**Apple-picking robot: an arm on a four-wheeled base**

**Who and why**
- Our orchard robotics group and its partner stations test picking and vision methods on real trees.
- Closed commercial machines don't let us change tools, code or wiring. We build our own, ten a year.

**Picking**
- Apples 70 to 85 mm across, 0.5 kg carried. The skin bears 15 N from each side.
- 40 N of pull to free the stalk.
- Fruit from 0.9 to 2.0 m above the ground, 0.3 m beyond the base's front edge.
- Turns 100° to either side while the base stands still.

**Driving**
- 0.8 m/s with the arm stowed, on mown grass and slopes up to 5°.
- Turns round in an alley 1.2 m wide.
- Base at most 700 mm wide and 950 mm long. Whole robot at most 170 kg, for our trailer ramp.
- Trials run on dry days, in dust and on damp grass.

**Energy**
- 48 V, to suit our chargers; 3.5 hours on a charge at a mean 350 W.
- One person changes the battery in the field.

**Safety**
- Emergency stop to ISO 13850, on the machine and on the remote control.
- The arm must not sink when power is cut.

**Must fit**
- Our own tools, which have the ISO 9409-1-50-4-M6 robot flange.

**Cost and making**
- Parts and labour: at most €30,000 each.
- Built by a small machining and sheet-metal workshop. Its lathe takes 330 mm in diameter, and there is no money for press tools or injection moulds.

## Design

**What the orchard asks**

1. **Load cases.** The arm works hardest when it is nearly level and stretched, with an apple and the stalk's 40 N at its tip. I budget 5 kg for the upper arm, 4 for the elbow drive, 3.5 for the forearm and 1.5 for gripper and camera. The wheels work hardest when the robot turns on the spot. A tall arm on a narrow base also makes tipping a load case.

**Two metres up from a narrow base**

2. **A lift under the arm.** The top fruit lies 717 mm ahead of the shoulder. With the shoulder fixed at 743 mm, the arm would need √(717² + 1,257²) = 1,447 mm, and every joint would pay for that length. A fixed column 195 mm taller would carry about 45 kg that much higher while driving. A single-stage column must be longer than its stroke. A scissor closes to 127 mm between its plates and still rises 330 × (sin 50° − sin 10°) = 195 mm, so I take the scissor.

3. **Four arm axes above it.** A waist turns 120° each way; shoulder and elbow follow, then a forearm that slides 200 mm. A rigid long forearm would be simpler, but the slide pushes the cups straight at the fruit and shortens the arm for driving. The stretched reach is 525 + 808 = 1,333 mm. With the lift up, the top fruit needs √(717² + 1,061²) = 1,281.

4. **Aluminium above the deck.** In steel, the two lift plates of 380 × 390 × 12 mm would alone add about 17 kg, much of it high up.

**Turning on grass**

5. **Skid steering.** With 40° of lock, a steered axle on this 390 mm wheelbase turns 390 / tan 40° = 465 mm from the robot's middle. The outer wheels then need over 1.5 m. Skid steering turns within the base's own corners.

6. **One gearmotor a side.** Four hub motors need four reducers and four drive channels. The cost aim decides for two 500 W gearmotors, each with two chains. At a friction of 0.7, turning needs 0.7 × 134 × 9.81 × 0.195 / 0.464 × 0.18 = 70 N·m a side; the drive gives 82. Each axle housing slides in slots, so each chain is tightened from outside.

**Axis by axis**

7. **Need against rating.**
   - Lift: 45 kg on the platform and 5 kg of platform weigh 490 N. With the stalk's 40 N that needs 530 / tan 10° = 3.0 kN at the screw; the 200 W motor, 15:1 worm and Tr16x4 screw give 3.5. A double-row angular bearing takes the thrust.
   - Waist: about 10 kg·m², brought to 60°/s in 0.25 s, needs 42 N·m, and the stalk's 40 N pulling sideways needs 40 × 1.47 = 59; 87 are available. A crossed-roller ring takes all tilting, so a bare 100:1 strain-wave set is enough.
   - Shoulder: 9.81 × (5 × 0.26 + 4 × 0.53 + 3.5 × 0.78 + 1.5 × 1.2 + 0.5 × 1.33) = 85 N·m, plus 53 from the stalk, makes 138. The 121:1 cycloidal reducer is rated at 200 and has its own main bearings.
   - Elbow: 23 + 32 = 55 N·m against 75, on a strain-wave unit with a crossed-roller output.
   - Forearm: 40 N of stalk and 29 N of weight against 170 N from a 12 × 5 ball screw. A size 12 rail and an acetal bush guide it.

8. **Holding without power.** Every servo axis has a spring brake. The shoulder's holds 3 × 121 = 363 N·m.

**Holding an apple without bruising it**

9. **Two lined cups and an air cylinder.** An electric gripper needs force control to spare the skin; air at a regulated 5 bar limits force by itself. The 20 mm cylinder pulls 118 N. Through the links each cup presses 118 / 2 × 21 / 38.7 × 48 / 132 = 11.6 N. Closed, the linings' poles stand 66 mm apart, so a 70 mm apple is held. Open by 22°, the cups' front edges part by about 130 mm.

**Power, leads and air**

10. **Battery.** 350 W × 3.5 h = 1,225 Wh; a 48 V, 30 Ah battery holds 1,440. It slides out with the front hatch and plugs itself in.

11. **Two smooth conduits** rise through a slot in the deck, one to the waist and one along the upper arm with the air tubes. Their slack hangs in a well in the hull, clear of the chains.

12. **Stopping.** A safety relay lets the drives brake on their ramps, then after 0.8 s drops both contactors and the brakes' supply.

**Making, at ten a year**

- Hull, deck, hatches, tray and motor brackets: laser-cut sheet, bent where needed. The hull sides, 4.76 mm S235, overhang the skin by 4 mm to leave room for the weld.
- Lift plates, scissor frames, crossbars, shoulder bracket and elbow housing: milled 6061-T6.
- Drum, 320 mm: turned. Disc, 356 mm: too large for the lathe, so milled.
- Upper arm: sand-cast A356 from a foundry, hollow, with 2° of draft. A welded box would need every pad added and would distort before milling; one pattern gives them all.
- Sleeve and inner tube: sawn box section.
- Axles, hubs and axle housings: turned.
- Back boxes and conduit hanger: printed ASA, which needs no mould.
- Cups: spun sheet. Linings: silicone from a simple two-part mould.
- Bought: motors, reducers, bearings, rails, screws, chains, tyres, drives, relays, remote control, battery and air supply.

**Assembly and service**

1. Weld and coat the hull; fit axles, gearmotors and chains.
2. Fit battery slides, cable well, air supply and wired tray, then cross members and deck.
3. Bolt down the lift's base, pin the scissors, and add the platform with its waist. The two halves of the waist's gear must run within 0.03 mm, so ring and disc are set by dial gauge.
4. Add waist motor, shoulder, upper arm, forearm and gripper.
5. Fit wheels, lay the leads, slide in the battery and close the hatches.

Fuses lie behind a side hatch, and the air supply comes out on a floor hatch.

**Check against the brief**

- Apples 70 to 85 mm: met; the linings' poles close to 66 mm, and the cups' front edges open to about 130 mm. Skin, 15 N: 11.6 N closed; I estimate 14.6 on a 90 mm apple. To be tested. The stalk's pull puts 40 / 2 = 20 N on each cup, which is over 15. Unless the group finds that the skin bears this at the front, the gripper needs a stalk cutter.
- 0.5 kg and 40 N: every arm drive has the force at full stretch. The forearm's guide block and bush then stand almost end to end and share 45 × 0.44 + 15 × 0.31 = 24 N·m; they and the cups' hold on the fruit are to be tested.
- 0.9 to 2.0 m high, 0.3 m ahead: met; 1,281 of 1,333 mm used.
- 100° each way: met, 120°.
- 0.8 m/s: met, 0.94, but only with the lift down, waist at home and arm folded. Otherwise the robot creeps at 0.15 m/s.
- Slope of 5°: met by the drive; the climb takes 134 × 9.81 × sin 5° × 0.18 = 21 N·m of 2 × 82. I estimate that the worst pose tips at 14°; to be tested.
- Turning in 1.2 m: met, 0.97 m across the tyres' corners, with the arm folded.
- Width and length: met, 610 and 822 mm.
- 170 kg: to be weighed; the budget is 134 kg.
- 48 V and 3.5 hours: met on paper, using 85% of the battery when new; once it has aged below that, it must be replaced.
- Battery change: four screws, and about 10 kg with the hatch; to be tested.
- Dry days, dust and damp grass: to be tested. The axle, lift and waist bearings are sealed, but the lift's screw is open and the drives on the deck are bare, so rain stops work. Against dust, the screw needs bellows and the drives a filtered cover, which aren't drawn yet.
- ISO 13850: a button on the skirt and the remote control's, on a two-channel relay; to be tested. A receiver alone would leave the operator without the second button, so I buy it as a set with its hand-held sender. Its two safety contacts open at the sender's stop button, and also when the signal is lost.
- No sinking: met by the brakes: shoulder 363 N·m against 138, elbow 1.5 × 80 = 120 against 55, forearm 0.35 × 2π / 0.005 = 440 N against 69, lift screw 1 × 15 = 15 N·m against 1.9. A stop also dumps the air, so the fruit may fall; a pilot-operated check valve at the cylinder must still be added to hold it.
- Tool flange: met, four M6 on a 50 mm circle, recess 31.5 mm, pin 6 mm.
- €30,000: not costed; prices and hours must be added up before release. Two wheel motors, the bare waist gear, sheet parts and printed boxes serve it.

Other weak spots: a safe speed interlock is missed. It sits in the controller, not in the safety relay, so one fault there could send the robot off at 0.94 m/s with its arm out and tip it. Before release, safety-rated switches must cut the wheels' power and set their brakes at once, without the relay's delay, unless lift, waist and arm are stowed, and be tested. Still to be worked out are the switches' places on lift, waist, shoulder and elbow, the way for the elbow's lead beside the eight leads and tubes in the arm's conduit, and a contactor and a brake relay for the wheels alone, which now share theirs with the arm. That ends the creeping; the model below doesn't have them yet, and they add to the cost. The conduits pay out 380 mm where the worst pose draws an estimated 365; the draw must be measured in every end pose, and the slack lengthened if it falls short. A full rise of the lift takes over 8 s.

design.py (build123d, millimetres) builds the pieces and their assembly, and ends with product, the parts list, where each made piece names the folder of its shop programs. Its other words: bodies: what moves as one, the first standing still; joins: how the copies of a body hold; joints: a tree, each at 0 in the pose drawn; stops: copies that meet at the end of a range; loops: pins that close a linkage; couples: gears, screws, belts and cables; rolls: how it runs on the floor; cables: drawn only; order: each copy with the way it comes from, and how far; show: about six seconds of the product at work; along: threaded on before the wire is fixed; yearly: how many are made in a year; spec: the ratings, loads, sizes and flows of such a product; drives: what moves each axis; tools: tool points with their payload; tolerances: datums, sizes and fits that matter, by piece. Part 1 of 6:

FILE: design.py
"""Apple-picking robot: scissor lift, waist, shoulder, elbow and sliding forearm on a skid-steered base."""

import math
from bisect import bisect
from collections import namedtuple
from contextlib import contextmanager
from itertools import accumulate

from build123d import *


def sin(degrees):
    return math.sin(math.radians(degrees))


def cos(degrees):
    return math.cos(math.radians(degrees))


def tan(degrees):
    return math.tan(math.radians(degrees))


# ---- Hole patterns: a spot is a place on a face, with its z pointing out of the metal
UP, DOWN, FORE, AFT, LEFT, RIGHT = (0, 0, 1), (0, 0, -1), (1, 0, 0), (-1, 0, 0), (0, 1, 0), (0, -1, 0)
BOTH = (-1, 1)
FLIP = Rot(180, 0, 0)


def spot(x, y, z, way=UP):
    return Location(Plane((x, y, z), z_dir=way))


def grid(xs, ys, z, way=UP):
    return [spot(x, y, z, way) for x in xs for y in ys]


def ring(count, circle, z, first=0, way=UP):
    return [spot(circle / 2 * cos(a), circle / 2 * sin(a), z, way) for a in (first + 360 / count * k for k in range(count))]


def sunk(spots, depth):
    return [s * Pos(0, 0, -depth) for s in spots]


def moved(frame, spots):
    return [frame * s for s in spots]


def pair(size):
    return (-size, size)


# ---- Standard parts
PITCH = {3: 0.5, 4: 0.7, 5: 0.8, 6: 1, 8: 1.25, 10: 1.5, 12: 1.75, 16: 2}
CLEAR = {3: 3.4, 4: 4.5, 5: 5.5, 6: 6.6, 8: 9, 10: 11}
COUNTERBORE = {3: 6.5, 4: 8, 5: 10, 6: 11, 8: 14}
CAP = {3: (5.5, 2.5), 4: (7, 3), 5: (8.5, 4), 6: (10, 5), 8: (13, 6), 10: (16, 8)}  # ISO 4762: head, key
BUTTON = {3: (5.7, 1.65, 2), 4: (7.6, 2.2, 2.5), 5: (9.5, 2.75, 3), 6: (10.5, 3.3, 4), 8: (14, 4.4, 5)}  # ISO 7380: head, height, key
SUNK_HEAD = 6.72  # ISO 10642 M3
LOCK_NUT = {4: (7, 3.2, 5), 5: (8, 4.7, 6.2), 6: (10, 5.2, 7), 16: (24, 14.8, 19.6)}  # ISO 10511: flats, hexagon, height
BEARING = {"608": (8, 12.5, 22, 7), "6000": (10, 15.1, 26, 8), "3201": (12, 19, 32, 15.9), "6205": (25, 33.6, 52, 15)}  # bore, split, outside, width
PILOT_PLAY, LEAD_IN, PANEL_PLAY, TIGHT = 0.05, 0.5, 0.3, 0.02
CLOSE_PLAY = 0.01  # of the pilots that centre the waist's gear set
LOCATOR, LOCATOR_IN, LOCATOR_SLIP, LONG_LOCATOR = 6, 6, 6.03, 24  # dowels ISO 2338, 6 x 12 and 6 x 24
DOWEL_D, DOWEL_L, DOWEL_IN = 10, 32, 12  # stop and target pins ISO 2338
SEATS = {size: round(outside - TIGHT, 2) for size, (_, _, outside, _) in BEARING.items()}  # N7
Servo = namedtuple("Servo", "frame length spigot circle thread shaft reach key flange")
SERVO_50 = Servo(40, 84, 30, 46, 4, 8, 20, 3, 7)
SERVO_200 = Servo(60, 82, 50, 70, 5, 14, 30, 5, 7)
SERVO_400 = Servo(60, 130, 50, 70, 5, 14, 30, 5, 7)
SERVO_750 = Servo(80, 135, 70, 90, 6, 19, 35, 6, 8)
SPIGOT_H = 2.5
Rail = namedtuple("Rail", "width height block_w block_l steel_l under top holes thread tapped pitch")
RAIL_20 = Rail(20, 15.5, 42, 69.1, 48.1, 6, 28, (16, 16), 5, 7, 60)  # EGH20CA; it bears 160 N m in yaw, and the outstretched arm asks 63 at most
RAIL_12 = Rail(12, 8, 27, 45.4, 32.4, 3.5, 13, (10, 10), 3, 3.5, 25)  # MGN12H
POST_D, POST_H, POST_COLLAR, POST_CORE, POST_THREAD, POST_STUD, POST_NECK, POST_RELIEF = 20, 34, 4, 15, 10, 13.5, 7.8, 3.15  # stop posts
CLINCH_HOLE, GROMMET_D = 6.4, 16  # self-clinching nuts M5
SWITCH_L, SWITCH_W, SWITCH_H, SWITCH_SEAT = 30, 12, 8, 5
SWITCH_FACE, SWITCH_GAP = 9, 2  # a switch senses through the round face on its top, at its origin; the end of a steel pin passes over it
SWITCH_HOLES, SWITCH_TAIL = grid([0], (-10, -18), SWITCH_SEAT), spot(0, SWITCH_W / 2 - SWITCH_L, SWITCH_H / 2, RIGHT)

# ---- Wheels; along each axle, z is the distance from the robot's centre plane
TYRE_D, TYRE_W, KNOB_H, KNOBS = 360, 145, 8, 22
TREAD = [(58, 152, 52, -20), (36, 163, 16, 35), (12, 168, 3, -40)]  # rows of knobs: across, radius of the root, lean, slant
WHEELBASE, TRACK = 390, 464
AXLE_Z = TYRE_D / 2
RIM_D, RIM_SEAT, RIM_WELL, RIM_W, RIM_T = 175, 152, 126, 132, 3
RIM_FACE, RIM_BORE = 253, 48
VALVE = spot(0, 9.5 - RIM_SEAT / 2, TRACK / 2 + 37, (0, sin(40), cos(40)))
WHEEL_BOLTS = ring(3, 82, RIM_FACE + RIM_T, 90)
HULL_HALF, SIDE_T, SKIN_T = 148, 4.76, 3.04
HULL_IN = HULL_HALF - SIDE_T
HOUSING_D, HOUSING_FLANGE, HOUSING_T, HOUSING_PILOT, HOUSING_START, HOUSING_END = 64, 106, 11, 60, 144, 222
HOUSING_SCREWS = ring(6, 90, HULL_HALF + HOUSING_T, 30)
CHAIN_FIT, CHAIN_WEAR = 1, 7  # each housing slides in slots: inward to fit its chain, outward to take up 2% of wear
NUT_RING_BORE, NUT_RING_T = 74, 6.35  # the tapped ring behind the slots
AXLE_D, AXLE_PLAY, COLLAR_D, COLLAR_END, AXLE_END, AXLE_THREAD = 25, 0.03, 32, 230, 290, 16
INNER_BEARING, OUTER_BEARING = 146, HOUSING_END - BEARING["6205"][3]
HUB_D, HUB_FLANGE, HUB_T, HUB_END = 46, 104, 10, 262
KEY_W, KEY_H, KEY_L, KEY_SEAT = 8, 7, 22, 4  # DIN 6885 A 8 x 7
SPROCKET_MID, SPROCKET_L, CHAIN_SHIFT, TOOTH_W, CHAIN_W = 120, 28, 8, 5.3, 13  # chain ISO 606 06B
CHAIN_PITCH, ROLLER_D, BIG_TEETH, SMALL_TEETH, BIG_TIP, SMALL_TIP = 9.525, 6.35, 28, 14, 45, 22.5
SPROCKET_START = SPROCKET_MID - SPROCKET_L / 2
KEY_PLACES = (SPROCKET_MID, COLLAR_END + 2 + KEY_L / 2)
END_WASHER_T, HUB_WASHER_T = 4, 6
GEARMOTOR_X, GEARMOTOR_Z, GEARMOTOR_FACE, GEARMOTOR_SHAFT, GEARMOTOR_KEY, GEARMOTOR_PILOT = 53.6, 215, 96, 20, 6, 40  # the centres suit chains of 52 and 74 links
GEARMOTOR_SCREWS = ring(4, 70, 0, 45)

# ---- Hull and deck
DECK_Z, DECK_T, DECK_R, SEAM = 415, 1.9, 2, 0.8  # the seams between the facets stay open
DECK_TOP = [(-352, -125), (-300, -195), (128, -195), (354, -122), (354, 122), (128, 195), (-300, 195), (-352, 125)]
DECK_SLOPES = [48, 32, 32, 44, 32, 32, 48, 48]  # of the facet that follows each corner
DECK_DROPS = [75, 47, 47, 47, 47, 47, 47, 75]  # of the rim at each corner
HULL_TOP, HULL_FLOOR, HULL_REAR, HULL_FRONT, HULL_CHAMFER, HULL_NOSE, SKIN_R, WELD_LAND = DECK_Z - DECK_T, 113, -326, 332, 80, 388, 3, 4
FLOOR_TOP = HULL_FLOOR + SKIN_T
SKIN_PATH = [(HULL_REAR, HULL_TOP - 2), (HULL_REAR, HULL_FLOOR + HULL_CHAMFER), (HULL_REAR + HULL_CHAMFER, HULL_FLOOR), (HULL_FRONT - HULL_CHAMFER, HULL_FLOOR), (HULL_FRONT, HULL_FLOOR + HULL_CHAMFER), (HULL_FRONT, HULL_NOSE)]
MEMBER_W, MEMBER_H, MEMBER_SCREWS, FRONT_MEMBER_X, DECK_SCREW_Y = 31.75, 15.875, 9.5, 245, 121
SHIM_T, SHIM_L, SHIM_H = 0.91, 36, 15  # tray and cross members go in with play; shims, chosen from 0.3 to 1.5, fill it
FITTED_HALF = HULL_IN - SHIM_T
BRACKET_T, BRACKET_EDGE, SPACER_D, SPACER_GRIP = 4.76, 12, 19.05, 11.5  # each gearmotor hangs on its hull side by four spacers, which straddle the chains
BRACKET_SCREWS, SPACER_L = grid(pair(36), (-60, 48), 0, DOWN), HULL_IN - GEARMOTOR_FACE - BRACKET_T
DRAINS, DRAIN_D = grid((-60, 225), pair(125), FLOOR_TOP) + grid([138], pair(50), FLOOR_TOP), 9
PLATE_T, DRIVE_PLATE, CABLE_SLOT = 3.04, (64, 292, -110, 115), (172, -63, 120, 50)  # slot: x, y, length, width
DRIVE_PLATE_SCREWS = [spot(x, y, DECK_Z + PLATE_T) for x, y in ((76, -98), (280, -98), (76, 104))]
DRIVE_L, DRIVE_W, DRIVE_H, SINK_W, EAR, EAR_T = 150, 42, 160, 14, 9, 3
DRIVES = [Pos(202, y, DECK_Z + PLATE_T) for y in (0, 46, 92)]  # waist, elbow, shoulder
TRAY_Z, TRAY_REAR, TRAY_FRONT, TRAY_LIP, TRAY_R = 283, -316, 100, 28, 4
TRAY_SCREW_X, TRAY_SCREW_Z = (-290, -110, 70), TRAY_Z + 17
TRAY_SLOTS, TRAY_SLOT_L, TRAY_SLOT_W = [Pos(x, 0, TRAY_Z) for x in (0, -178)], 128, 24
Unit = namedtuple("Unit", "x y length width height plugs fins", defaults=(0, 0))
ON_TRAY = {
    "Wheel drive": [Unit(20, -92, 130, 80, 40, 5, 5)],
    "Small servo drive": [Unit(-126, y, 80, 36, 56, 4) for y in (-112, -60)],  # forearm, lift
    "Converter 24 V": [Unit(-248, -106, 74, 56, 32, 2, 3)],
    "Converter 12 V": [Unit(-248, -46, 74, 56, 32, 2, 3)],
    "Contactor": [Unit(52, y, 44, 44, 52, 3) for y in (81, 36.5)],
    "Main fuse": [Unit(54, 119.5, 72, 31, 34, 5)],
    "Distribution block": [Unit(-62, 120, 120, 28, 26, 9)],
    "Safety relay": [Unit(-118, -29, 96, 22, 46, 7)],
    "Brake relay": [Unit(-34, -32, 30, 22, 44, 3)],
    "Tilt sensor": [Unit(13, -32, 24, 30, 20, 1)],
    "Precharge module": [Unit(67, -33, 44, 34, 30, 2)],
    "Motion controller": [Unit(-156, 48, 90, 56, 36, 4)],
    "Vision computer": [Unit(-262, 72, 80, 110, 48, 4, 8)],
    "Radio receiver": [Unit(-172, 108, 56, 40, 20, 2)],
}
BOARD_AT, BOARD_L, BOARD_W, BOARD_T, STANDOFF_H = (-44, 60), 96, 72, 1.6, 8
BOARD_HOLES = grid(pair(BOARD_L / 2 - 5), pair(BOARD_W / 2 - 5), BOARD_T)
BOARD = Pos(*BOARD_AT, TRAY_Z - PLATE_T + STANDOFF_H)
BOARD_PLUGS = {
    **{name: (14 * k - 28, 27) for k, name in enumerate(("start", "drives on", "brakes off", "stop", "coils"))},
    **{name: (14 * k - 28, -27) for k, name in enumerate(("lift low", "lift high", "waist home", "fruit", "valve"))},
    "supply": (41, 6), "bus": (-41, 0),
}
# The battery slides out with the front hatch, and the air supply drops out on the floor hatch; all fuses lie just behind the side hatch
Hatch = namedtuple("Hatch", "x way window plate screws")  # window and plate: from y to y, from z to z
FRONT_HATCH = Hatch(HULL_FRONT, FORE, (-116, 116, 208, 362), (-137, 137, 198, 366), [(y, z) for y in pair(127) for z in (220, 350)])
REAR_HATCH = Hatch(HULL_REAR, AFT, (-114, 24, 231, 395), (-137, 47, 221, 405), [(y, z) for y in (-126, 36) for z in (243, 315)])
SIDE_WINDOW, SIDE_HATCH = [(58, 312), (94, 339), (94, 384)], [(61, 306), (115, 346), (115, 392)]  # x and z of their front halves; the hatch comes out between the tyres
SIDE_HATCH_SCREWS = [spot(x, HULL_HALF + DECK_T, 352, LEFT) for x in pair(105)]  # a driver passes over the tyre and under the skirt
FLOOR_WINDOW, FLOOR_HATCH = (-226, -94, -88, 95), (-240, -80, -117, 117)  # from x to x, from y to y
FLOOR_HATCH_SCREWS = grid((-220, -160, -100), pair(107), HULL_FLOOR, DOWN)
BATTERY_L, BATTERY_W, BATTERY_H, BATTERY_Z = 130, 203.5, 150, 285
BATTERY = Pos(HULL_FRONT, 0, BATTERY_Z)
HANDLE_Y, HANDLE_SPAN, HANDLE_H, HANDLE_W, HANDLE_BAR, HANDLE_FOOT = 70, 100, 42, 18, 10, 8
BATTERY_SCREWS = [spot(0, y, z, FORE) for y in pair(HANDLE_Y) for z in pair(HANDLE_SPAN / 2)]
RUNNER_L, RUNNER_H, RUNNER_CORE, RUNNER_WEB, RUNNER_BAR_W, RUNNER_BAR_H = 150, 45.7, 24, 1.5, 28.575, 19.05  # telescopic slides on two bars
RUNNER_X, RUNNER_T = HULL_FRONT - 4 - RUNNER_L / 2, HULL_IN - RUNNER_BAR_W - BATTERY_W / 2
RUNNERS = [Location(Plane((RUNNER_X, s * (HULL_IN - RUNNER_BAR_W), BATTERY_Z), x_dir=FORE, z_dir=(0, -s, 0))) for s in BOTH]  # z points at the battery
RUNNER_SCREWS, RUNNER_BAR_SCREWS = grid(pair(55), [0], RUNNER_WEB), grid(pair(30), [0], -RUNNER_BAR_W, DOWN)
DRAWER_SCREWS = grid((-35, 60), [0], RUNNER_T - RUNNER_WEB, DOWN)
# The conduits' slack hangs in a well, clear of chains, axles and battery leads; the battery plugs itself into a socket on the well's wall
WELL_X, WELL_REAR, WELL_HALF, WELL_LOW, WELL_TOP, WELL_FOOT, WELL_FOOT_HALF = 172, 104, 103, 127, 285, 34, 72
WELL_SCREWS = grid([WELL_X + 22], pair(56), HULL_FLOOR, DOWN)
# The wall goes on as a roof over socket and battery, which sheds the slot's rain into the well, and is screwed to the front cross member
ROOF_HALF, ROOF_LOW, ROOF_HIGH, ROOF_END, ROOF_SLOT = 92, 363, 369, FRONT_MEMBER_X + MEMBER_W / 2 + PLATE_T, 2
ROOF_SCREWS = [spot(ROOF_END, y, HULL_TOP - MEMBER_H / 2 - 1, FORE) for y in pair(50)]
# The conduits' ends are tied to a hanger, which swings on the wall as they are drawn out
CONDUIT_D, BIGHT, BIGHT_R = 28.5, Pos(137, 0, 217), 85.6  # the conduit, bore 23, is smooth
HANGER_OFFSET, HANGER_L, HANGER_H, HANGER_BACK, HANGER_SADDLE = 24.5, 56, 36, 10, 4
HANGER_TIES, HANGER_TIE_W, HANGER_TIE_SLOT = pair(12), 5, 16
HANGER_PIN, HANGER_PIN_L, HANGER_THREAD, HANGER_PIN_END = 8, 50, 6, 11  # ISO 7379
HANGER = Pos(WELL_X, BIGHT_R - HANGER_OFFSET, 335)
DOCK, DOCK_L, DOCK_W, DOCK_H, BATTERY_PLUG = Pos(WELL_X + PLATE_T, 0, 323), 24, 64, 34, (16, 36, 20)  # plug: length, width, height
DOCK_SCREWS = [spot(0, y, 0, AFT) for y in pair(25)]
ON_FLOOR = {"Air pump": Unit(-160, -52, 104, 62, 90, 2), "Air tank": Unit(-160, 14, 104, 60, 66, 2), "Air valve": Unit(-160, 72, 80, 36, 56, 4)}
Control = namedtuple("Control", "name facet along down thread")
CONTROLS = [
    Control("Blue button", 2, 73, 44, 22), Control("Blue button", 2, 149, 44, 22),  # start, drives on
    Control("Blue button", 7, 58, 44, 22), Control("Isolator", 7, 16, 34, 16),  # brakes off, main switch
    Control("Reset button", 0, 26, 24, 16), Control("Charging socket", 7, 100, 40, 22), Control("Panel socket", 7, 145, 40, 16),  # the last is the network's; the charger's plug can't enter it
    Control("Antenna", 7, 232, 28, 12),
    Control("Stop button", 5, 18, 40, 22),  # the operator stands clear, and has a second one on the remote control
]
PANEL_DEPTH, PANEL_NUT_H = 16, 4
SKIRT_CLIPS = [(2, 122, 10)]
SKIRT_CLIP_SCREWS, SKIRT_CLIP_T, SKIRT_CLIP_EYE = grid(pair(13), [0], 0), 5, Pos(0, 12, -DECK_T - 5)
SKIRT_SPARES = [(1, 268, 10), (1, 290, 10), (1, 283, 22)]  # screws and nuts close the mounting holes for accessories
DECK_SPARES = grid([-343], (-99, -81, 33, 51), DECK_Z) + grid([332], (-102, -78, 51, 75), DECK_Z)
PANEL_COVER, PANEL_COVER_SIZE, PANEL_WINDOW, PANEL_COVER_SCREWS = (7, 189, 49), (58, 64), (32, 48), grid(pair(23), pair(26), DECK_T)
# The buttons over the tyres stand in back boxes, which are screwed to the hull's sides and caulked to the deck; their leads go straight into the hull
BackBox = namedtuple("BackBox", "side rear front facets bushing")
BACK_BOXES = {"Start box": BackBox(-1, 196, 313, (2,), 213), "Stop box": BackBox(1, -304, -256, (5, 6), -274)}
BOX_FLOOR, BOX_WALL, BOX_REACH, BOX_GAP, BOX_EAR, BOX_EAR_T, BOX_DRAIN = 368, 2, 55, 0.6, 18, 4, 3.5
BUSHING_D, BUSHING_Z, REAR_BUSHING, RESET_GROMMET = 22, 385, spot(HULL_REAR, 62, 356, AFT), spot(-309, -HULL_HALF, 375, RIGHT)

# ---- Scissor lift; z = 0 is the lower plate's top
LIFT_X, LIFT_L, LIFT_W, LIFT_T = -147, 380, 390, 12
LIFT = Pos(LIFT_X, 0, DECK_Z + LIFT_T)
LINK, LINK_ANGLE, LINK_LOW, LINK_HIGH = 330, 23, 10, 50
PIVOT_Y, PIVOT_Z = -174, 35
RISE, SLIDER_Y = LINK * sin(LINK_ANGLE), PIVOT_Y + LINK * cos(LINK_ANGLE)
SLIDER_NEAR, SLIDER_FAR = PIVOT_Y + LINK * cos(LINK_HIGH), PIVOT_Y + LINK * cos(LINK_LOW)
FRAME_T, FRAME_ARM, KNUCKLE, FORK_DEPTH = 20, 22, 24, 20
PIN_D, PIN_THREAD, PIN_END, PIN_PLAY = 10, 8, 13, 0.3  # ISO 7379 shoulder screws in the forks
PIN_L, PIN_SEAT, PIN_SET = 45, 21, 10  # where there is no fork, a pin stands in a reamed hole, and a screw through its cross hole locks it
BUSH_D, BUSH_L, BUSH_FLANGE, BUSH_T, BUSH_GAP, BUSH_PRESS = 13, 14, 18, 2.5, 2.7, 0.04
TONGUE, FOOT_L, FOOT_W, FOOT_T = 14.5, 46, 40, 9
FORK = BUSH_GAP + TONGUE + 0.5
INNER_HALF = 162
OUTER_HALF = INNER_HALF + BUSH_GAP + FRAME_ARM
INNER_WEB, OUTER_WEB = (48, 80), (13, 50)  # each frame's cross member, from and to
FOOT_SCREWS, FOOT_DOWEL = grid(pair(16), pair(13), FOOT_T), spot(0, 0, 0)
LOWER_FEET = [Pos(s * (INNER_HALF - FRAME_ARM - BUSH_GAP - TONGUE / 2), PIVOT_Y, 0) for s in BOTH]
UPPER_FEET = [Pos(s * (OUTER_HALF - FRAME_ARM - BUSH_GAP - TONGUE / 2), PIVOT_Y, 0) * Rot(0, 180, 0) for s in BOTH]
RAIL_X, RAIL_Y, RAIL_L, RAIL_SEAT, RAIL_WEB = 90, 93, 200, 1, 7  # the rails lie in milled seats
RAIL_PLAY = 0.6  # the first rail is pushed against one wall of its seat; the crossbar lines the second up
RAIL_SCREWS = grid([0], [RAIL_20.pitch * (k - 1.5) for k in range(4)], RAIL_WEB)
LOWER_RAILS = [Pos(s * RAIL_X, RAIL_Y, -RAIL_SEAT) for s in BOTH]
UPPER_RAILS = [Pos(s * RAIL_X, RAIL_Y, RAIL_SEAT) * Rot(0, 180, 0) for s in BOTH]
BAR_W, BAR_H, BAR_BASE, BAR_SINK = 32, 39, 15, 8
BAR_PAD, BAR_NOTCH = 46, 44  # each crossbar widens over a guide block, and is notched for it
LEAD_D, LEAD, NUT_D, NUT_FLANGE, NUT_T, NUT_L = 16, 4, 22, 38, 10, 30  # Tr16x4
NUT_SEAT = NUT_D + 0.5  # the nut finds the screw's line in this bore before it is tightened
NUT_SCREWS = ring(4, 30, NUT_T - 4.5, 45)
THRUST_L, END_L, BLOCK_BASE, BLOCK_FOOT, BLOCK_W, BLOCK_H = 30, 16, 84, 20, 48, 56
THRUST_Y, END_Y = SLIDER_NEAR - BAR_W / 2 - THRUST_L, SLIDER_FAR + BAR_W / 2 + NUT_T
THRUST_SCREWS = [spot(x, y, BLOCK_FOOT) for x in pair(35) for y in (7, THRUST_L - 7)]
THRUST_DOWELS, THRUST_DOWEL_IN = grid(pair(35), [THRUST_L / 2], 0), 8
END_SCREWS = [spot(x, END_L / 2, BLOCK_FOOT) for x in pair(35)]  # tightened last, with the nut run up to the block
KEEPER_T, KEEPER_W, KEEPER_H, KEEPER_BORE = 4.76, 52, 42, 26
KEEPER_SCREWS = [spot(x, -KEEPER_T, PIVOT_Z + z, RIGHT) for x in pair(18) for z in pair(13)]
GEARBOX = Pos(0, -52, PIVOT_Z)
WORM_Z, WORM_FACE, WORM_RATIO, LEAD_END = 25, 45, 15, 10
WORM = Pos(WORM_FACE, 0, WORM_Z) * Rot(0, -90, 0) * Rot(0, 0, 180)
LIFT_BRAKE, BRAKE_D, BRAKE_L = spot(-35, 0, WORM_Z, AFT), 46, 32  # on the worm's second end
SMALL_KEY, SMALL_KEY_L, SMALL_KEY_SEAT = 3, 36, 1.8  # DIN 6885 A 3 x 3
# The gearbox rides on the screw's end, clear of the plate; a torque arm on two rubber bobbins keeps it from turning
GEARBOX_HALF, GEARBOX_FACE, GEARBOX_RELIEF = 35, 24, 1.5
TORQUE_TOP, TORQUE_WING, TORQUE_HEAD, TORQUE_HALF, TORQUE_FOOT, TORQUE_BORE = 60, 28, 27, 64, 27, 22
BOBBIN_D, BOBBIN_H, BOBBIN_STUD = 16, 10, 10
BOBBINS = grid(pair(54), [GEARBOX.position.Y - GEARBOX_FACE - 19], 0)
GEARBOX_SCREWS = [spot(17.5 * cos(a), -GEARBOX_FACE, 17.5 * sin(a), RIGHT) for a in (0, 90, 180)]
LIFT_BOLT_X, LIFT_BOLT_Y = 158, 100
LIFT_BOLTS = grid(pair(LIFT_BOLT_X), pair(LIFT_BOLT_Y), 0)
EDGE_SCREWS = grid(pair(14), [-168], 0)
LIFT_TARGET, TRIP = spot(-128, 0, BAR_BASE, DOWN), 3  # a pin under the lower crossbar comes over the middle of each switch so far before the stop
LIFT_TARGET_IN = DOWEL_L - BAR_BASE + SWITCH_H + SWITCH_GAP
LIFT_SWITCHES = [Pos(LIFT_TARGET.position.X, y, 0) for y in (SLIDER_NEAR + TRIP - DOWEL_D / 2, SLIDER_FAR - TRIP + DOWEL_D / 2)]
LIFT_HOLES, LIFT_HOLE_D = grid(pair(96), [GEARBOX.position.Y], 0), 44  # for cables
SWITCH_LEADS = [(-4, 8, 3), (-10, -2, 3), (6, 0, 4)]  # in the first hole: x, y and d of the lift's two switches and the brake
UPPER_WINDOW = 150  # it lightens the upper plate under the drum
PLATFORM = LIFT * Pos(0, 0, 2 * PIVOT_Z + RISE)  # the upper plate's underside

# ---- Waist; z = 0 is the upper plate's top
DRUM = PLATFORM * Pos(0, 0, LIFT_T)
WAIST_ANGLE, WAIST_RANGE = 8, 120
WAIST = DRUM * Rot(0, 0, WAIST_ANGLE)
DRUM_D, DRUM_H, DRUM_WALL, DRUM_FLOOR, DRUM_WEB, DRUM_WELL = 320, 56, 9, 12, 28, 176
DRUM_SCREWS, DRUM_DOWELS = ring(8, 280, 0, 22.5, DOWN), ring(4, 280, 0, 90, DOWN)[:2]
SEAL_SEAT, SEAL_Z, SEAL_BODY, SEAL_LIP = 307, 50, 3.4, 0.7  # V-ring, type L
POCKET_R, POCKET_W, POCKET_FLOOR, POCKETS = 130, 38, 14, (0, 45, 90, 135, 225, 270, 315)
DISC_D, DISC_Z, DISC_T = 356, 58, 16
DISC_TOP = DISC_Z + DISC_T
RING_ID, RING_SPLIT, RING_OD, RING_H, RING_REGISTER, RING_STEP = 130, 172, 205, 25, 3, 1  # crossed-roller ring
RING_Z = DRUM_WEB - RING_REGISTER
RING_TOP = RING_Z + RING_H + RING_STEP
RING_OUTER_SCREWS, RING_INNER_SCREWS = ring(8, 190, RING_Z + RING_H), ring(8, 145, DISC_TOP, 22.5)
WAVE_PILOT, WAVE_DEPTH, WAVE_FLANGE, WAVE_T, WAVE_BODY, WAVE_OUT, WAVE_FACE, WAVE_RECESS = 67, 14, 107, 8, 86, 66, 22, 20  # the elbow's strain-wave unit: the flanges of size 25
WAVE_MOTOR = 38  # from the unit's flange to its motor's
WAVE_SCREWS, WAVE_OUT_SCREWS, WAVE_DOWEL = ring(8, 96, WAVE_T, 22.5), ring(8, 42, WAVE_FACE, 22.5), spot(27.5, 0, WAVE_FACE)
WAVE_CUP, WAVE_WIDTH, WAVE_HUB, WAVE_WEB = 60, 7, 26, 3  # the flexspline's outside; the generator's bearing, its hub, and the web that is screwed to the shaft's end
OLDHAM_D, OLDHAM_T, OLDHAM_DOG = 36, 4, 8  # the generator's cam floats on its hub by an Oldham coupling, and centres itself in the cup
SPLINE_D, SPLINE_T, FLEX_L, FLEX_BOSS, FLEX_T = 85, 10, 34, 46, 3  # the waist's gear is a bare set of size 25, so the ring is its only bearing
SPLINE_SCREWS, FLEX_SCREWS = ring(16, 75, SPLINE_T, 11.25), ring(8, 34, FLEX_L - FLEX_T, 22.5, DOWN)
WAIST_UNIT = Pos(0, 0, DISC_Z) * FLIP
WAIST_SHAFT_PILOT, WAIST_SHAFT_PRESS, WAIST_SHAFT_TOP = 24, 0.04, DISC_Z - FLEX_L
ADAPTER_D, ADAPTER_T = 106, WAVE_MOTOR - DISC_T
ADAPTER_SCREWS = ring(4, 92, ADAPTER_T)
WAIST_POSTS = [spot(POCKET_R * cos(a), POCKET_R * sin(a), POCKET_FLOOR) for a in pair(180 - WAIST_RANGE - 8.6)]
WAIST_PIN = spot(-POCKET_R, 0, DISC_Z, DOWN)
HOME = Rot(0, 0, 67.5) * Pos(114, 0, 0)  # the home switch hangs under the disc, over a pin in the drum; its lead goes down the turntable's conduit
WAIST_SWITCH, WAIST_TARGET, WAIST_HOLE = HOME * Pos(0, 0, DISC_Z) * FLIP, HOME * Pos(0, 0, DRUM_WEB), HOME * Pos(0, 36, DISC_TOP)

# ---- Shoulder and upper arm; in the arm's frames x runs out, y up and z along the axes, toward the motors
SHOULDER_OUT, SHOULDER_UP = 133, 103
SHOULDER_AT = Pos(SHOULDER_OUT, 0, DISC_TOP + SHOULDER_UP) * Rot(90, 0, 0)
SHOULDER = WAIST * SHOULDER_AT
STAND_R, STAND_FRONT, STAND_BACK, STAND_BASE, STAND_FOOT, STAND_FOOT_T, STAND_FOOT_X = 66, 14, -38, (-62, 54), 22, 14, (-62, 40)
STAND_ROWS, STAND_CIRCLE = (STAND_FRONT + 12, STAND_BACK - 12), 167  # the foremost screws stand on this radius, outside the seal's track
STAND_SCREWS = [spot(x, STAND_FOOT_T - SHOULDER_UP, z, LEFT) for z in STAND_ROWS for x in (-48, -12, math.sqrt(STAND_CIRCLE**2 - z**2) - SHOULDER_OUT)]
STAND_DOWELS = [spot(x, STAND_FOOT_T - SHOULDER_UP, z, LEFT) for x, z in zip((-30, 7), STAND_ROWS)]
Lugs = namedtuple("Lugs", "angles root tip width")
STAND_LUGS, STAND_LUG_T, CORNER_R = Lugs((-3.5, 143.5), STAND_R, 88, 14), 18, 8.5  # the arm's post meets them 2 degrees past its range
CYCLO_BODY, CYCLO_DEPTH, CYCLO_FLANGE, CYCLO_T, CYCLO_OUT, CYCLO_FACE, CYCLO_RECESS = 110, 38, 130, 8, 84, 14, 40  # cycloidal unit
CYCLO_SCREWS, CYCLO_OUT_SCREWS = ring(12, 120, CYCLO_T, 15), ring(8, 64, CYCLO_FACE, 22.5)
CYCLO_DOWEL = spot(32, 0, CYCLO_FACE)
SHOULDER_UNIT = Pos(0, 0, STAND_BACK) * FLIP
ARM_L, ARM_LEAN, ARM_BACK, ARM_FORWARD = 525, 28.5, 40, 80
ROOT_NEAR, ROOT_FAR, ROOT_PAD, ROOT_POCKET, ROOT_WEB, HEAD_NEAR, HEAD_FAR, HEAD_PAD = 24, -23, 88, 84, 17, 20, -18, 92
HEAD_BOSS, ARM_SOCKET = 46, Pos(432, -38, 19) * Rot(0, 0, 16)
ARM_SOCKET_SCREWS = grid(pair(13), [0], 3)
ARM = SHOULDER * Rot(0, 0, 90 + ARM_LEAN) * Pos(0, 0, STAND_BACK - CYCLO_FACE - ROOT_NEAR)
ARM_ROWS = [(-68, -68, 68, -21, 21), (30, -68, 65, -21, 21), (75, -69, 55, -21, 21), (115, -70, 42, -21, 21), (190, -71, 25, -20, 20), (265, -70, 16, -19, 19),
            (335, -68, 17, -18, 19), (400, -65, 24, -17, 18), (460, -59, 35, -16, 18), (505, -52, 48, -16, 18), (575, -51, 51, -16, 18)]  # x, front, back, far, near
ARM_ENDS, ARM_FULLNESS = (68, 50), 4.5
CORE_ROWS = [(102, -62, 38, -16, 16), (190, -65, 19, -15, 15), (265, -64, 10, -14, 14), (335, -62, 11, -13, 14), (400, -59, 18, -12, 13), (446, -55, 25, -11, 13)]
CORE_WINDOWS, WINDOW_D, WINDOW_PAD = [spot(160, -18, -22, DOWN), spot(385, -22, -19, DOWN)], 36, 48
CLAMP_HOLES, CLAMP_D = [spot(at.position.X, at.position.Y, ROOT_NEAR) for at in CORE_WINDOWS], 6.8  # drains; they also take the mill's clamping screws
COVER_D, COVER_T = 104, 1.9
COVER_SCREWS = ring(4, 94, ROOT_FAR - COVER_T, 45, DOWN)
ARM_POSTS = [spot(84, 0, 22), spot(ARM_L - 66, 0, HEAD_FAR, DOWN)]
ARM_GROMMET = spot(436, -11, HEAD_FAR, DOWN)  # the forearm's leads pass through the arm
TIES = [Pos(x, y, z) * Rot(0, 0, a) for x, y, z, a in ((171, -21, 22, -14), (289, -27, 21, 0), (383, -25, 20, 8))]
TIE_SCREW = Pos(0, -21, 3)
DISC_TIES = [Pos(6, -116, DISC_TOP) * Rot(0, 0, -24)]
ELBOW_UNIT = Pos(ARM_L, 0, HEAD_FAR) * FLIP
ELBOW_MOTOR = Pos(ARM_L, 0, HEAD_NEAR) * Rot(0, 0, 150) * FLIP

# ---- Elbow and forearm; the origin lies on the elbow's axis and on the forearm's
BEND, BEND_MOST = 89.5, 130
ELBOW_NEAR, ELBOW_FAR, ELBOW_R, ELBOW_NECK, ELBOW_WALL, ELBOW_CHANNEL = 34, -26, 44, 34, 12, 27
FOREARM = ARM * Pos(ARM_L, 0, HEAD_FAR - WAVE_FACE - ELBOW_NEAR) * Rot(0, 0, -BEND)
MOTOR_X, NOSE_X, FLANGE_X, SLEEVE_X, ROOT_END, SLEEVE_END = 44, 56, 68, 80, 97, 365
FLANGE_HALF = 48
SLIDE_MOTOR = Pos(MOTOR_X, 0, 0) * Rot(0, 90, 0)
SLIDE_MOTOR_SCREWS = [spot(FLANGE_X, y, y, FORE) for y in pair(SERVO_50.circle / 2 * cos(45))]
FLANGE_SCREWS = [spot(SLEEVE_X, y, z, FORE) for y in pair(FLANGE_HALF - 5) for z in (-19, 0, 19)]  # a long straight driver passes sleeve and mouth
ELBOW_COVER_SCREWS = [spot(x, y, ELBOW_FAR - COVER_T, DOWN) for x in pair(14) for y in pair(34)]
ELBOW_LUG = Lugs((165,), ELBOW_R, 70, 10)
SOCKET = Pos(43, ELBOW_NECK, 4) * Rot(-90, 0, 0)
SOCKET_SCREWS = grid([0], pair(19), 3)
SLEEVE_H, SLEEVE_W, TUBE, TUBE_WALL, SLEEVE_R, TUBE_R, SPIGOT_PLAY = 69.85, 63.5, 38.1, 3.175, 5, 3.5, 0.3
SLEEVE_SCREWS = [spot(SLEEVE_X + 8, y, s * SLEEVE_W / 2, (0, 0, s)) for s in BOTH for y in (-24, -12, 0, 12, 24)]
STROKE, DRAWN_OUT, BALL_D, BALL_LEAD, BALL_END = 200, 2, 12, 5, 345
KEEPER_SPOTS = [spot(ROOT_END + PLATE_T, y, 0, FORE) for y in pair(18.5)]
BALL_NUT_D, BALL_NUT_T, CARRIER_L, CARRIER_HALF, TUBE_SPIGOT = 24, 8, 45, 22, 20
CARRIER_X = ROOT_END + PLATE_T + DRAWN_OUT + BALL_NUT_T
TUBE_X = CARRIER_X + CARRIER_L
MOUTH_X, MOUTH_END, GUIDE_D, GUIDE_T = TUBE_X + STROKE - DRAWN_OUT, 371, 48, 3
BALL_NUT_SCREWS = [spot(CARRIER_X - BALL_NUT_T + 3.5, y, z, AFT) for y in pair(8) for z in pair(14.5)]
SLIDE_RAIL = Location(Plane((227, TUBE_WALL - SLEEVE_H / 2, 0), x_dir=UP, z_dir=LEFT))
SLIDE_RAIL_L, SLIDE_RAIL_HOLES = 250, grid([0], [RAIL_12.pitch * k for k in range(-4, 5)], 0, DOWN)
SLIDE_RAIL_SCREWS = SLIDE_RAIL_HOLES[::2]
CLIPS, CLIP_FOOT, TUBING_D = [Pos(x, 0, -SLEEVE_W / 2) * FLIP for x in (130, 300)], 2.8, 6
CLIP_SCREWS = grid([0], pair(21), CLIP_FOOT)
CARRIER_BASE = TUBE_WALL - SLEEVE_H / 2 + RAIL_12.top
MOUTH_SCREWS = [spot(SLEEVE_END - 6, s * SLEEVE_H / 2, z, (0, s, 0)) for s in BOTH for z in pair(12)]
GUIDE_SCREWS = [spot(MOUTH_END + GUIDE_T, y, z, FORE) for y in pair(28) for z in pair(22)]
TUBE_END, TOOL_FACE, TOOL_D, TOOL_RECESS = 379, 389, 63, 31.5  # ISO 9409-1-50-4-M6
TOOL = Pos(TOOL_FACE, 0, 0) * Rot(0, 90, 0)
TOOL_SCREWS, TOOL_DOWEL = ring(4, 50, 0), ring(1, 50, 0, 45)
TUBE_SCREWS = [[spot(x, y, s * TUBE / 2, (0, 0, s)) for s in BOTH for y in pair(10.5)] for x in (TUBE_X + 11, TUBE_END - 11)]

# ---- Gripper, in the forearm's frame. At 5 bar each cup presses an apple of 72 with 12 N and one of 90 with 14.6 N; its skin bears 15 N. The cups' mouths take the stalk's pull
SEAT_T, SEAT_HALF, CHEEK_T, CHEEK_END = 10, 31, 4.76, 488
SEAT_FRONT, CHEEK_OUT = TOOL_FACE + SEAT_T, SEAT_HALF + CHEEK_T
CHEEK_SCREWS = grid([TOOL_FACE + SEAT_T / 2], pair(13), CHEEK_T)
CHEEK_HOLES = grid((446, 460), [0], CHEEK_T)
CYLINDER, CYLINDER_L, CYLINDER_BORE, CYLINDER_STROKE, ROD_D = 36, 52, 20, 15, 10
CYLINDER_GRIP, FLOW_CONTROL_H = 34, 16
CYLINDER_SCREWS = [spot(SEAT_FRONT + CYLINDER_GRIP, y, -y, FORE) for y in pair(11)]
FINGER_X, FINGER_Z, FINGER_H, FINGER_W, FINGER_HUB, FINGER_L, FINGER_PIN, FINGER_BUSH = 478, 21, 16, 10, 16, 132, 48, 8
OPENING, TOGGLE_L, TOGGLE_T, TOGGLE_PIN, CLEVIS_L, CLEVIS_W = 8, 44, 2.66, 5, 31, 14
CUP_D, CUP_T, CUP_POLE, CUP_RIM, LINING_T, BACKING_D = 86, 1.9, 41.5, 2, 3, 20
LINING_FLARE, LINING_LIP, LINING_FACE = 20, 2, 0.2  # the lining's mouth is a cone with a round lip, which large fruit seats in
CUP_SCREWS = grid(pair(4.5), pair(4.5), CUP_POLE)
FINGER_PAD = 5
CAMERA_X, CAMERA_L, CAMERA_H, CAMERA_DROP, CAMERA_PLATE = 500, 56, 18, 7, 5  # camera and fruit sensor
CAMERA_SCREWS = [spot(x, -CHEEK_OUT - CAMERA_DROP - CAMERA_PLATE, 0, RIGHT) for x in (CAMERA_X + 18, CAMERA_X + 46)]
STAY_KNEE, STAY_L, STAY_ANGLE, STAY_W, STAY_T = 494, 99, 5, 11, 6
EYE = Pos(STAY_KNEE, CHEEK_OUT, 0) * Rot(0, 0, STAY_ANGLE) * Pos(STAY_L - 13, STAY_T, 0) * Rot(-90, 0, 0)  # past the stay's end it looks down between the open cups
EYE_SCREWS = grid(pair(9), [0], 9)


def clevis_x(opening):
    """Where the clevis pin stands when each finger is open by so many degrees."""
    return FINGER_X + FINGER_PIN * cos(opening) - math.sqrt(TOGGLE_L**2 - (FINGER_Z + FINGER_PIN * sin(opening)) ** 2)


CLEVIS_X = clevis_x(OPENING)
ROD_OUT = CLEVIS_X - clevis_x(0)


# ================================================================ Features
LOW, HIGH = (Align.CENTER, Align.CENTER, Align.MIN), (Align.CENTER, Align.CENTER, Align.MAX)
CUT = Mode.SUBTRACT
ORIGIN = [Pos()]


def bore(spots, d, depth):
    with Locations(*spots):
        Cylinder(d / 2, depth, align=HIGH, mode=CUT)


def boss(spots, d, height):
    with Locations(*spots):
        Cylinder(d / 2, height, align=LOW)


def rod(d, z0, z1, mode=Mode.ADD):
    with Locations((0, 0, z0)):
        Cylinder(d / 2, z1 - z0, align=LOW, mode=mode)


def block(x0, x1, y0, y1, z0, z1, r=0, mode=Mode.ADD, plane=Plane.XY):
    with BuildSketch(plane.offset(z0)) as outline:
        with Locations(((x0 + x1) / 2, (y0 + y1) / 2)):
            RectangleRounded(x1 - x0, y1 - y0, r) if r else Rectangle(x1 - x0, y1 - y0)
    extrude(outline.sketch, z1 - z0, mode=mode)


def turned(*points, mode=Mode.ADD, at=Pos()):
    """A profile of (radius, z) revolved about z."""
    with BuildSketch(Plane.XZ) as profile:
        Polygon(*points, align=None)
    revolve(at * profile.sketch, Axis(at.position, Plane(at).z_dir), mode=mode)


def hexagon(flats, z0, z1, mode=Mode.ADD):
    with BuildSketch(Plane.XY.offset(z0)) as outline:
        RegularPolygon(flats / 2, 6, major_radius=False)
    extrude(outline.sketch, z1 - z0, mode=mode)


def seat(spots, d, depth):
    """A bore that takes a pilot, a bush or a bearing."""
    bore(spots, d, depth)
    with Locations(*spots):
        Cone(d / 2 - LEAD_IN, d / 2 + LEAD_IN, 2 * LEAD_IN, align=HIGH, mode=CUT)


def pilot(at, d, height, play=PILOT_PLAY):
    """A spigot for a bore of d."""
    r = (d - play) / 2
    turned((0, 0), (r, 0), (r, height - LEAD_IN), (r - LEAD_IN, height), (0, height), at=at)


def tap(spots, thread, grip):
    """A blind tapped hole for a screw that goes in by grip."""
    bore(spots, thread, grip + 2 * PITCH[thread])
    bore(spots, round(thread - PITCH[thread] + 0.01, 1), grip + 4 * PITCH[thread])


def dowel_hole(spots, d, depth):
    """A blind reamed hole that grips its dowel, drilled a little deeper."""
    bore(spots, d - TIGHT, depth)
    bore(spots, d - 0.3, depth + 1)


def slip_hole(spots):
    """A blind reamed hole that slips over a short dowel."""
    bore(spots, LOCATOR_SLIP, LOCATOR_IN + 0.5)
    bore(spots, LOCATOR - 0.3, LOCATOR_IN + 1.5)


def turned_over(spots):
    """The same places, seen from the piece that lies against them."""
    return [s * FLIP for s in spots]


def counterbore(spots, thread, depth, sink):
    bore(spots, CLEAR[thread], depth)
    bore(spots, COUNTERBORE[thread], sink)


def keyed_bore(d, key, z0, z1):
    rod(d, z0, z1, CUT)
    block(0, d / 2 + key * 0.42, -key / 2, key / 2, z0, z1, mode=CUT)


def keyed_shaft(d, key, z0, z1):
    rod(d, z0, z1)
    block(0, d / 2 + key * 0.38, -key / 2, key / 2, z1 - min(22, z1 - z0 - 6), z1 - 1)


def strip(path, t, r, plane):
    """The section of a strip, t thick to the left of path and bent to r inside."""
    points = [Vector(p) for p in path]
    ways = [(b - a).normalized() for a, b in zip(points, points[1:])]
    sides = [Vector(-w.Y, w.X) for w in ways]
    inner = [p + (a + b) * t / (1 + a.dot(b)) for p, a, b in zip(points, sides[:1] + sides, sides + sides[-1:])]
    with BuildSketch(plane) as section:
        Polygon(*[(p.X, p.Y) for p in points + inner[::-1]], align=None)
        for k in range(1, len(points) - 1):
            left = ways[k - 1].cross(ways[k]).Z > 0
            for corner, radius in ((inner[k], r + t * (not left)), (points[k], r + t * left)):
                fillet(section.vertices().sort_by_distance(corner)[0], radius)
    return section.sketch


def round_corners(sketch, corners, radius):
    fillet([sketch.vertices().sort_by_distance(Vector(c))[0] for c in corners], radius)


def symmetric(half, r, plane=Plane.XY):
    """An outline with round corners, from its half on +x."""
    with BuildSketch(plane) as outline:
        Polygon(*half, *[(-x, y) for x, y in half[::-1]], align=None)
        fillet(outline.vertices(), r)
    return outline.sketch


def with_lugs(outline, lugs):
    """A round outline with stop lugs, rounded at their roots as the mill leaves them."""
    with BuildSketch() as lugged:
        add(outline)
        for angle in lugs.angles:
            with Locations(Rot(0, 0, angle)):
                RectangleRounded(lugs.tip, lugs.width, 3, align=(Align.MIN, Align.CENTER))
        round_corners(lugged, [(Rot(0, 0, angle) * Pos(lugs.root, y)).position for angle in lugs.angles for y in pair(lugs.width / 2)], CORNER_R)
    return lugged.sketch

def section(x, y0, y1, z0, z1):
    """A full, rounded outline across the upper arm; both halves lean in from the parting at z = 0."""
    y, half, edges = (y0 + y1) / 2, (y1 - y0) / 2, []
    for high in (z1, z0):
        lean = min(tan(2) * abs(high), 0.6 * half)
        turns = [k * math.pi / 400 for k in range(401)]
        rise = [abs(math.sin(t)) ** (2 / ARM_FULLNESS) if 0 < k < 400 else 0 for k, t in enumerate(turns)]
        fine = [Vector(x, y + (half - lean * r) * math.copysign(abs(math.cos(t)) ** (2 / ARM_FULLNESS), math.cos(t)), high * r) for t, r in zip(turns, rise)]
        run = [0, *accumulate((b - a).length for a, b in zip(fine, fine[1:]))]
        spots = [(bisect(run, s := run[-1] * k / 12) - 1, s) for k in range(1, 12)]
        points = [fine[0], *(fine[i] + (fine[i + 1] - fine[i]) * ((s - run[i]) / (run[i + 1] - run[i])) for i, s in spots), fine[-1]]
        ways = [Vector(0, -lean, way * high).normalized() * (run[-1] / 12) for way in (1, -1)]
        edges.append(Edge.make_spline(points, ways, parameters=list(range(13)), scale=False))
    return Face(Wire(edges))


def barrel(row, depth):
    """Rows that close the arm round a joint's axis."""
    x, y0, y1, z0, z1 = row
    y = (y0 + y1) / 2
    shares = [(f, 1 - (1 - f) ** 4 * 1.3) for f in (0.12, 0.2, 0.3, 0.4, 0.5, 0.6, 0.7, 0.8, 0.87, 0.93, 0.97, 0.99, 1)]
    return [(x + depth * (1 - math.sqrt(1 - f * f)), y + (y0 - y) * f, y + (y1 - y) * f, z0 * g, z1 * g) for f, g in shares]


def sections(rows, count):
    """Outlines at even steps, on curves that pass through the rows and never overshoot them."""
    steps = [math.hypot(b[0] - a[0], max(abs(v - u) for u, v in zip(a[1:], b[1:]))) for a, b in zip(rows, rows[1:])]
    rates = [[(v - u) / h for u, v in zip(a, b)] for a, b, h in zip(rows, rows[1:], steps)]
    slopes = [rates[0], *([2 * p * q / (p + q) if p * q > 0 else 0 for p, q in zip(a, b)] for a, b in zip(rates, rates[1:])), rates[-1]]
    out = []
    for i in range(count):
        s, k = i * sum(steps) / (count - 1), 0
        while k < len(steps) - 1 and s > steps[k]:
            s, k = s - steps[k], k + 1
        t, h = s / steps[k], steps[k]
        out.append(section(*[(1 + 2 * t) * (1 - t) ** 2 * a + t * (1 - t) ** 2 * h * p + t * t * (3 - 2 * t) * b + t * t * (t - 1) * h * q for a, b, p, q in zip(rows[k], rows[k + 1], slopes[k], slopes[k + 1])]))
    return out


# ================================================================ Standard parts
def make_cap_screw(d, length):
    head, key = CAP[d]
    with BuildPart() as screw:
        turned((0, -length), (0.4 * d, -length), (d / 2, 0.1 * d - length), (d / 2, 0), (head / 2, 0), (head / 2, 0.9 * d), (head / 2 - 0.1 * d, d), (0, d))
        hexagon(key, 0.45 * d, d, CUT)
    return screw.part


def make_button_screw(d, length):
    head, height, key = BUTTON[d]
    with BuildPart() as screw:
        turned((0, -length), (0.4 * d, -length), (d / 2, 0.1 * d - length), (d / 2, 0), (head / 2, 0), (head / 2, 0.15 * height), (0.42 * head, 0.55 * height), (0.65 * key, height), (0, height))
        hexagon(key, 0.3 * height, height, CUT)
    return screw.part


def make_sunk_screw(d, length):
    with BuildPart() as screw:
        turned((0, -length), (0.4 * d, -length), (d / 2, 0.1 * d - length), (d / 2, -0.62 * d), (1.12 * d, 0), (0, 0))
        hexagon(BUTTON[d][2], -0.44 * d, 0, CUT)
    return screw.part


def make_set_screw(d, length):
    with BuildPart() as screw:
        turned((0, -length), (0.4 * d, -length), (d / 2, 0.1 * d - length), (d / 2, 0), (0, 0))
        hexagon(d / 2, -0.4 * length, 0, CUT)
    return screw.part


def make_shoulder_screw(d, length, thread, end):
    with BuildPart() as screw:
        rod(1.6 * d, 0, 0.7 * d)
        rod(d - 0.03, -length, 0)
        rod(thread, -length - end, -length)
        hexagon(d / 2, 0.3 * d, 0.7 * d, CUT)
    return screw.part


def make_lock_nut(d):
    flats, hexagon_h, height = LOCK_NUT[d]
    with BuildPart() as nut:
        hexagon(flats, 0, hexagon_h)
        turned((0, hexagon_h), (0.47 * flats, hexagon_h), (0.4 * flats, height), (0, height))
        rod(d, 0, height, CUT)
    return nut.part


def make_ring(inside, outside, height):
    with BuildPart() as washer:
        rod(outside, 0, height)
        rod(inside, 0, height, CUT)
    return washer.part


def make_ring_nut(thread, outside, height):
    with BuildPart() as nut:
        rod(outside, 0, height)
        rod(thread, 0, height, CUT)
        with PolarLocations(outside / 2, 4):
            Box(2, 3, height, align=LOW, mode=CUT)
    return nut.part


def make_inner_ring(size):
    d, split, _, width = BEARING[size]
    return make_ring(d, split, width)


def make_outer_ring(size):
    _, split, outside, width = BEARING[size]
    with BuildPart() as race:
        a, b, c = split / 2 + 0.05, outside / 2, (split + outside) / 4
        turned((a, 0.3), (c, 0.3), (c, 0), (b, 0), (b, width), (c, width), (c, width - 0.3), (a, width - 0.3))
    return race.part


def make_dowel(d, length):
    with BuildPart() as pin:
        turned((0, 0), (0.4 * d, 0), (d / 2, 0.1 * d), (d / 2, length - 0.1 * d), (0.4 * d, length), (0, length))
    return pin.part


def make_headed_pin():
    """Its cross hole lies along x, as does the slot that it is turned by."""
    with BuildPart() as pin:
        r = (PIN_D - 0.03) / 2
        turned((0, -PIN_L), (r - 1, -PIN_L), (r, 1 - PIN_L), (r, 0), (0.8 * PIN_D, 0), (0.8 * PIN_D, 5), (0, 5))
        bore([spot(PIN_D / 2, 0, -PIN_PLAY - FRAME_ARM - BUSH_GAP - PIN_SET, FORE)], CLEAR[4], PIN_D)
        block(-PIN_D, PIN_D, -0.8, 0.8, 3, 5, mode=CUT)
    return pin.part


def make_clinch_nut():
    with BuildPart() as nut:
        turned((2.5, -0.9), (CLINCH_HOLE / 2, -0.9), (CLINCH_HOLE / 2, 0), (4.35, 0), (4.35, 2), (2.5, 2))
    return nut.part


def make_grommet(inside, hole=GROMMET_D, length=6):
    with BuildPart() as grommet:
        r = hole / 2
        turned((inside / 2, -length), (r - 0.5, -length), (r + 0.4, 1 - length), (r + 0.4, 0), (r + 2, 0), (r + 2, 1.5), (inside / 2, 1.5))
    return grommet.part


def make_diaphragm_grommet(leads):
    """It is pierced for its leads, each as x, y and d; it goes in from below, so y is turned over."""
    with BuildPart() as grommet:
        add(make_grommet(LIFT_HOLE_D - 3, LIFT_HOLE_D, LIFT_T))
        rod(LIFT_HOLE_D - 2, -LIFT_T, 1 - LIFT_T)
        for x, y, d in leads:
            bore([spot(x, -y, 0)], d, LIFT_T)
    return grommet.part


def make_stop_post():
    """It is screwed in on thread lock, by a bar through its cross hole."""
    r, core, top, neck = POST_THREAD / 2, POST_CORE / 2, POST_H - 2.5, POST_NECK / 2
    with BuildPart() as post:
        turned((0, -POST_STUD), (r - 1, -POST_STUD), (r, 1 - POST_STUD), (r, -POST_RELIEF), (neck, -POST_RELIEF), (neck, 0), (POST_D / 2, 0), (POST_D / 2, POST_COLLAR), (core, POST_COLLAR), (core, top - 1), (core - 1, top), (0, top))
        bore([spot(0, core, top - 7, LEFT)], 5.5, POST_CORE)
    return post.part


def make_post_cap():
    with BuildPart() as cap:
        rod(POST_D, POST_COLLAR, POST_H)
        fillet(cap.edges().sort_by(Axis.Z)[-1], 3)
        rod(POST_CORE - 0.6, POST_COLLAR, POST_H - 2.5, CUT)
    return cap.part


def make_switch():
    with BuildPart() as switch:
        block(-SWITCH_W / 2, SWITCH_W / 2, SWITCH_W / 2 - SWITCH_L, SWITCH_W / 2, 0, SWITCH_H)
        bore([spot(0, 0, SWITCH_H)], SWITCH_FACE, 0.1)
        bore(SWITCH_HOLES, CLEAR[3], SWITCH_H)
        bore(sunk(SWITCH_HOLES, SWITCH_SEAT - SWITCH_H), 6, SWITCH_H - SWITCH_SEAT)
    return switch.part


def servo_holes(servo, z=0, way=UP):
    return ring(4, servo.circle, z, 45, way)


def servo_plugs(servo):
    """Power with brake, and encoder: on the motor's +x side."""
    return [spot(servo.frame * 0.66, side * servo.frame / 7, 8 - back * servo.length, FORE) for side, back in zip(BOTH, (0.55, 0.9))]


def make_servo(servo):
    """The case of a servo motor; the flange lies on z = 0 and the shaft points to +z."""
    half, relief, cap = servo.frame / 2, CAP[servo.thread][0] + 1.5, servo.length * 0.76
    with BuildPart() as case:
        block(-half, half, -half, half, -cap, 0, servo.frame / 16)
        block(1.5 - half, half - 1.5, 1.5 - half, half - 1.5, -servo.length, -cap, servo.frame / 8)
        for z in (-servo.flange - 8, -cap * 0.62):  # seams between end shield, stator and brake
            with BuildSketch(Plane.XY.offset(z)):
                Rectangle(servo.frame + 2, servo.frame + 2)
                RectangleRounded(servo.frame - 1.2, servo.frame - 1.2, servo.frame / 16, mode=CUT)
            extrude(amount=0.8, mode=CUT)
        with Locations(*sunk(servo_holes(servo), servo.flange)):
            Cylinder(relief / 2, servo.length, align=HIGH, mode=CUT)
        with Locations(*ring(4, servo.circle + relief * 1.42, -servo.flange, 45)):
            Box(relief * 2, relief * 2, servo.length, align=HIGH, mode=CUT)
        rod(servo.spigot - (TIGHT if servo is SERVO_400 else PILOT_PLAY), 0, SPIGOT_H)
        bore(servo_holes(servo), servo.thread if servo is SERVO_50 else CLEAR[servo.thread], servo.flange)
        for plug in servo_plugs(servo):
            y, z = plug.position.Y, plug.position.Z - 8
            block(half - 2, servo.frame * 0.66, y - servo.frame / 8, y + servo.frame / 8, z, z + 16, 1.5)
        rod(servo.shaft + 0.06, 6 - servo.length, SPIGOT_H, CUT)
        rod(servo.frame * 0.55 + 1, -servo.length * 0.52 - 0.2, -13.8, CUT)
    return case.part


def make_servo_rotor(servo):
    with BuildPart() as rotor:
        rod(servo.shaft, 8 - servo.length, SPIGOT_H)
        rod(servo.frame * 0.55, -servo.length * 0.52, -14)
        keyed_shaft(servo.shaft, servo.key, SPIGOT_H, servo.reach) if servo is not SERVO_50 else rod(servo.shaft, SPIGOT_H, servo.reach)
        if servo is SERVO_400:
            bore([spot(0, 0, servo.reach)], 5, 12)
    return rotor.part


def make_wave_case():
    """Circular spline and outer race of the elbow's strain-wave unit."""
    with BuildPart() as case:
        a, cup, out = (WAVE_PILOT - PILOT_PLAY) / 2, WAVE_CUP / 2 + 0.03, WAVE_OUT / 2 + 0.03
        turned((cup, -WAVE_DEPTH), (a, -WAVE_DEPTH), (a, 0), (WAVE_FLANGE / 2, 0), (WAVE_FLANGE / 2, WAVE_T), (WAVE_BODY / 2, WAVE_T), (WAVE_BODY / 2, WAVE_FACE - 2),
               (out, WAVE_FACE - 2), (out, 17.05), (out + 4, 13), (out, 8.95), (out, 2), (cup, 2))
        bore(WAVE_SCREWS, CLEAR[5], WAVE_T)
    return case.part


def make_wave_output():
    """Flexspline cup, inner race and output flange."""
    with BuildPart() as output:
        r, cup = WAVE_OUT / 2, WAVE_CUP / 2
        turned((cup - 1, -WAVE_DEPTH), (cup, -WAVE_DEPTH), (cup, 4), (r, 4), (r, 9), (r + 4, 13), (r, 17), (r, WAVE_FACE), (WAVE_RECESS / 2, WAVE_FACE), (WAVE_RECESS / 2, WAVE_FACE - 4), (0, WAVE_FACE - 4), (0, 6), (cup - 1, 6))
        bore(WAVE_OUT_SCREWS, 8, 13)
        bore([WAVE_DOWEL], LOCATOR_SLIP, LOCATOR_IN + 1)
    return output.part


def make_circular_spline():
    """Of the waist's gear set; it bolts down on z = 0."""
    with BuildPart() as spline:
        rod(SPLINE_D, 0, SPLINE_T)
        pilot(spot(0, 0, 0, DOWN), WAVE_PILOT, 3, CLOSE_PLAY)
        rod(WAVE_CUP + 0.06, -3, SPLINE_T, CUT)
        bore(SPLINE_SCREWS, CLEAR[4], SPLINE_T)
    return spline.part


def make_flexspline():
    with BuildPart() as cup:
        r = WAVE_CUP / 2
        turned((r - 1, 0), (r, 0), (r, FLEX_L - 1), (FLEX_BOSS / 2, FLEX_L - 1), (FLEX_BOSS / 2, FLEX_L), (WAVE_RECESS / 2, FLEX_L), (WAVE_RECESS / 2, FLEX_L - FLEX_T), (r - 1, FLEX_L - FLEX_T))
        bore(FLEX_SCREWS, CLEAR[6], FLEX_T)
    return cup.part


SHAFT_END = SERVO_400.reach - WAVE_MOTOR
GENERATOR_SCREW = Pos(0, 0, SHAFT_END + WAVE_WEB)


def make_wave_generator(start):
    """Its bearing begins at z = start. The hub is keyed, and a screw draws its web against the end of the motor's shaft. Hub, Oldham disc and cam are one solid"""
    with BuildPart() as generator:
        rod(WAVE_CUP - 2.06, start, start + WAVE_WIDTH)
        rod(WAVE_HUB, SHAFT_END - 19, start + WAVE_WIDTH + 1)
        rod(OLDHAM_D, start - 2 - OLDHAM_T, start - 2)
        for turn, z in ((0, start - 2), (90, start - 4 - OLDHAM_T)):
            with Locations(Pos(0, 0, z) * Rot(0, 0, turn)):
                Box(OLDHAM_D - 2, OLDHAM_DOG, 2, align=LOW)
        keyed_bore(SERVO_400.shaft, SERVO_400.key, SHAFT_END - 19, SHAFT_END)
        rod(CLEAR[5], SHAFT_END, SHAFT_END + WAVE_WEB, CUT)
        rod(COUNTERBORE[5], SHAFT_END + WAVE_WEB, FLEX_L, CUT)
    return generator.part
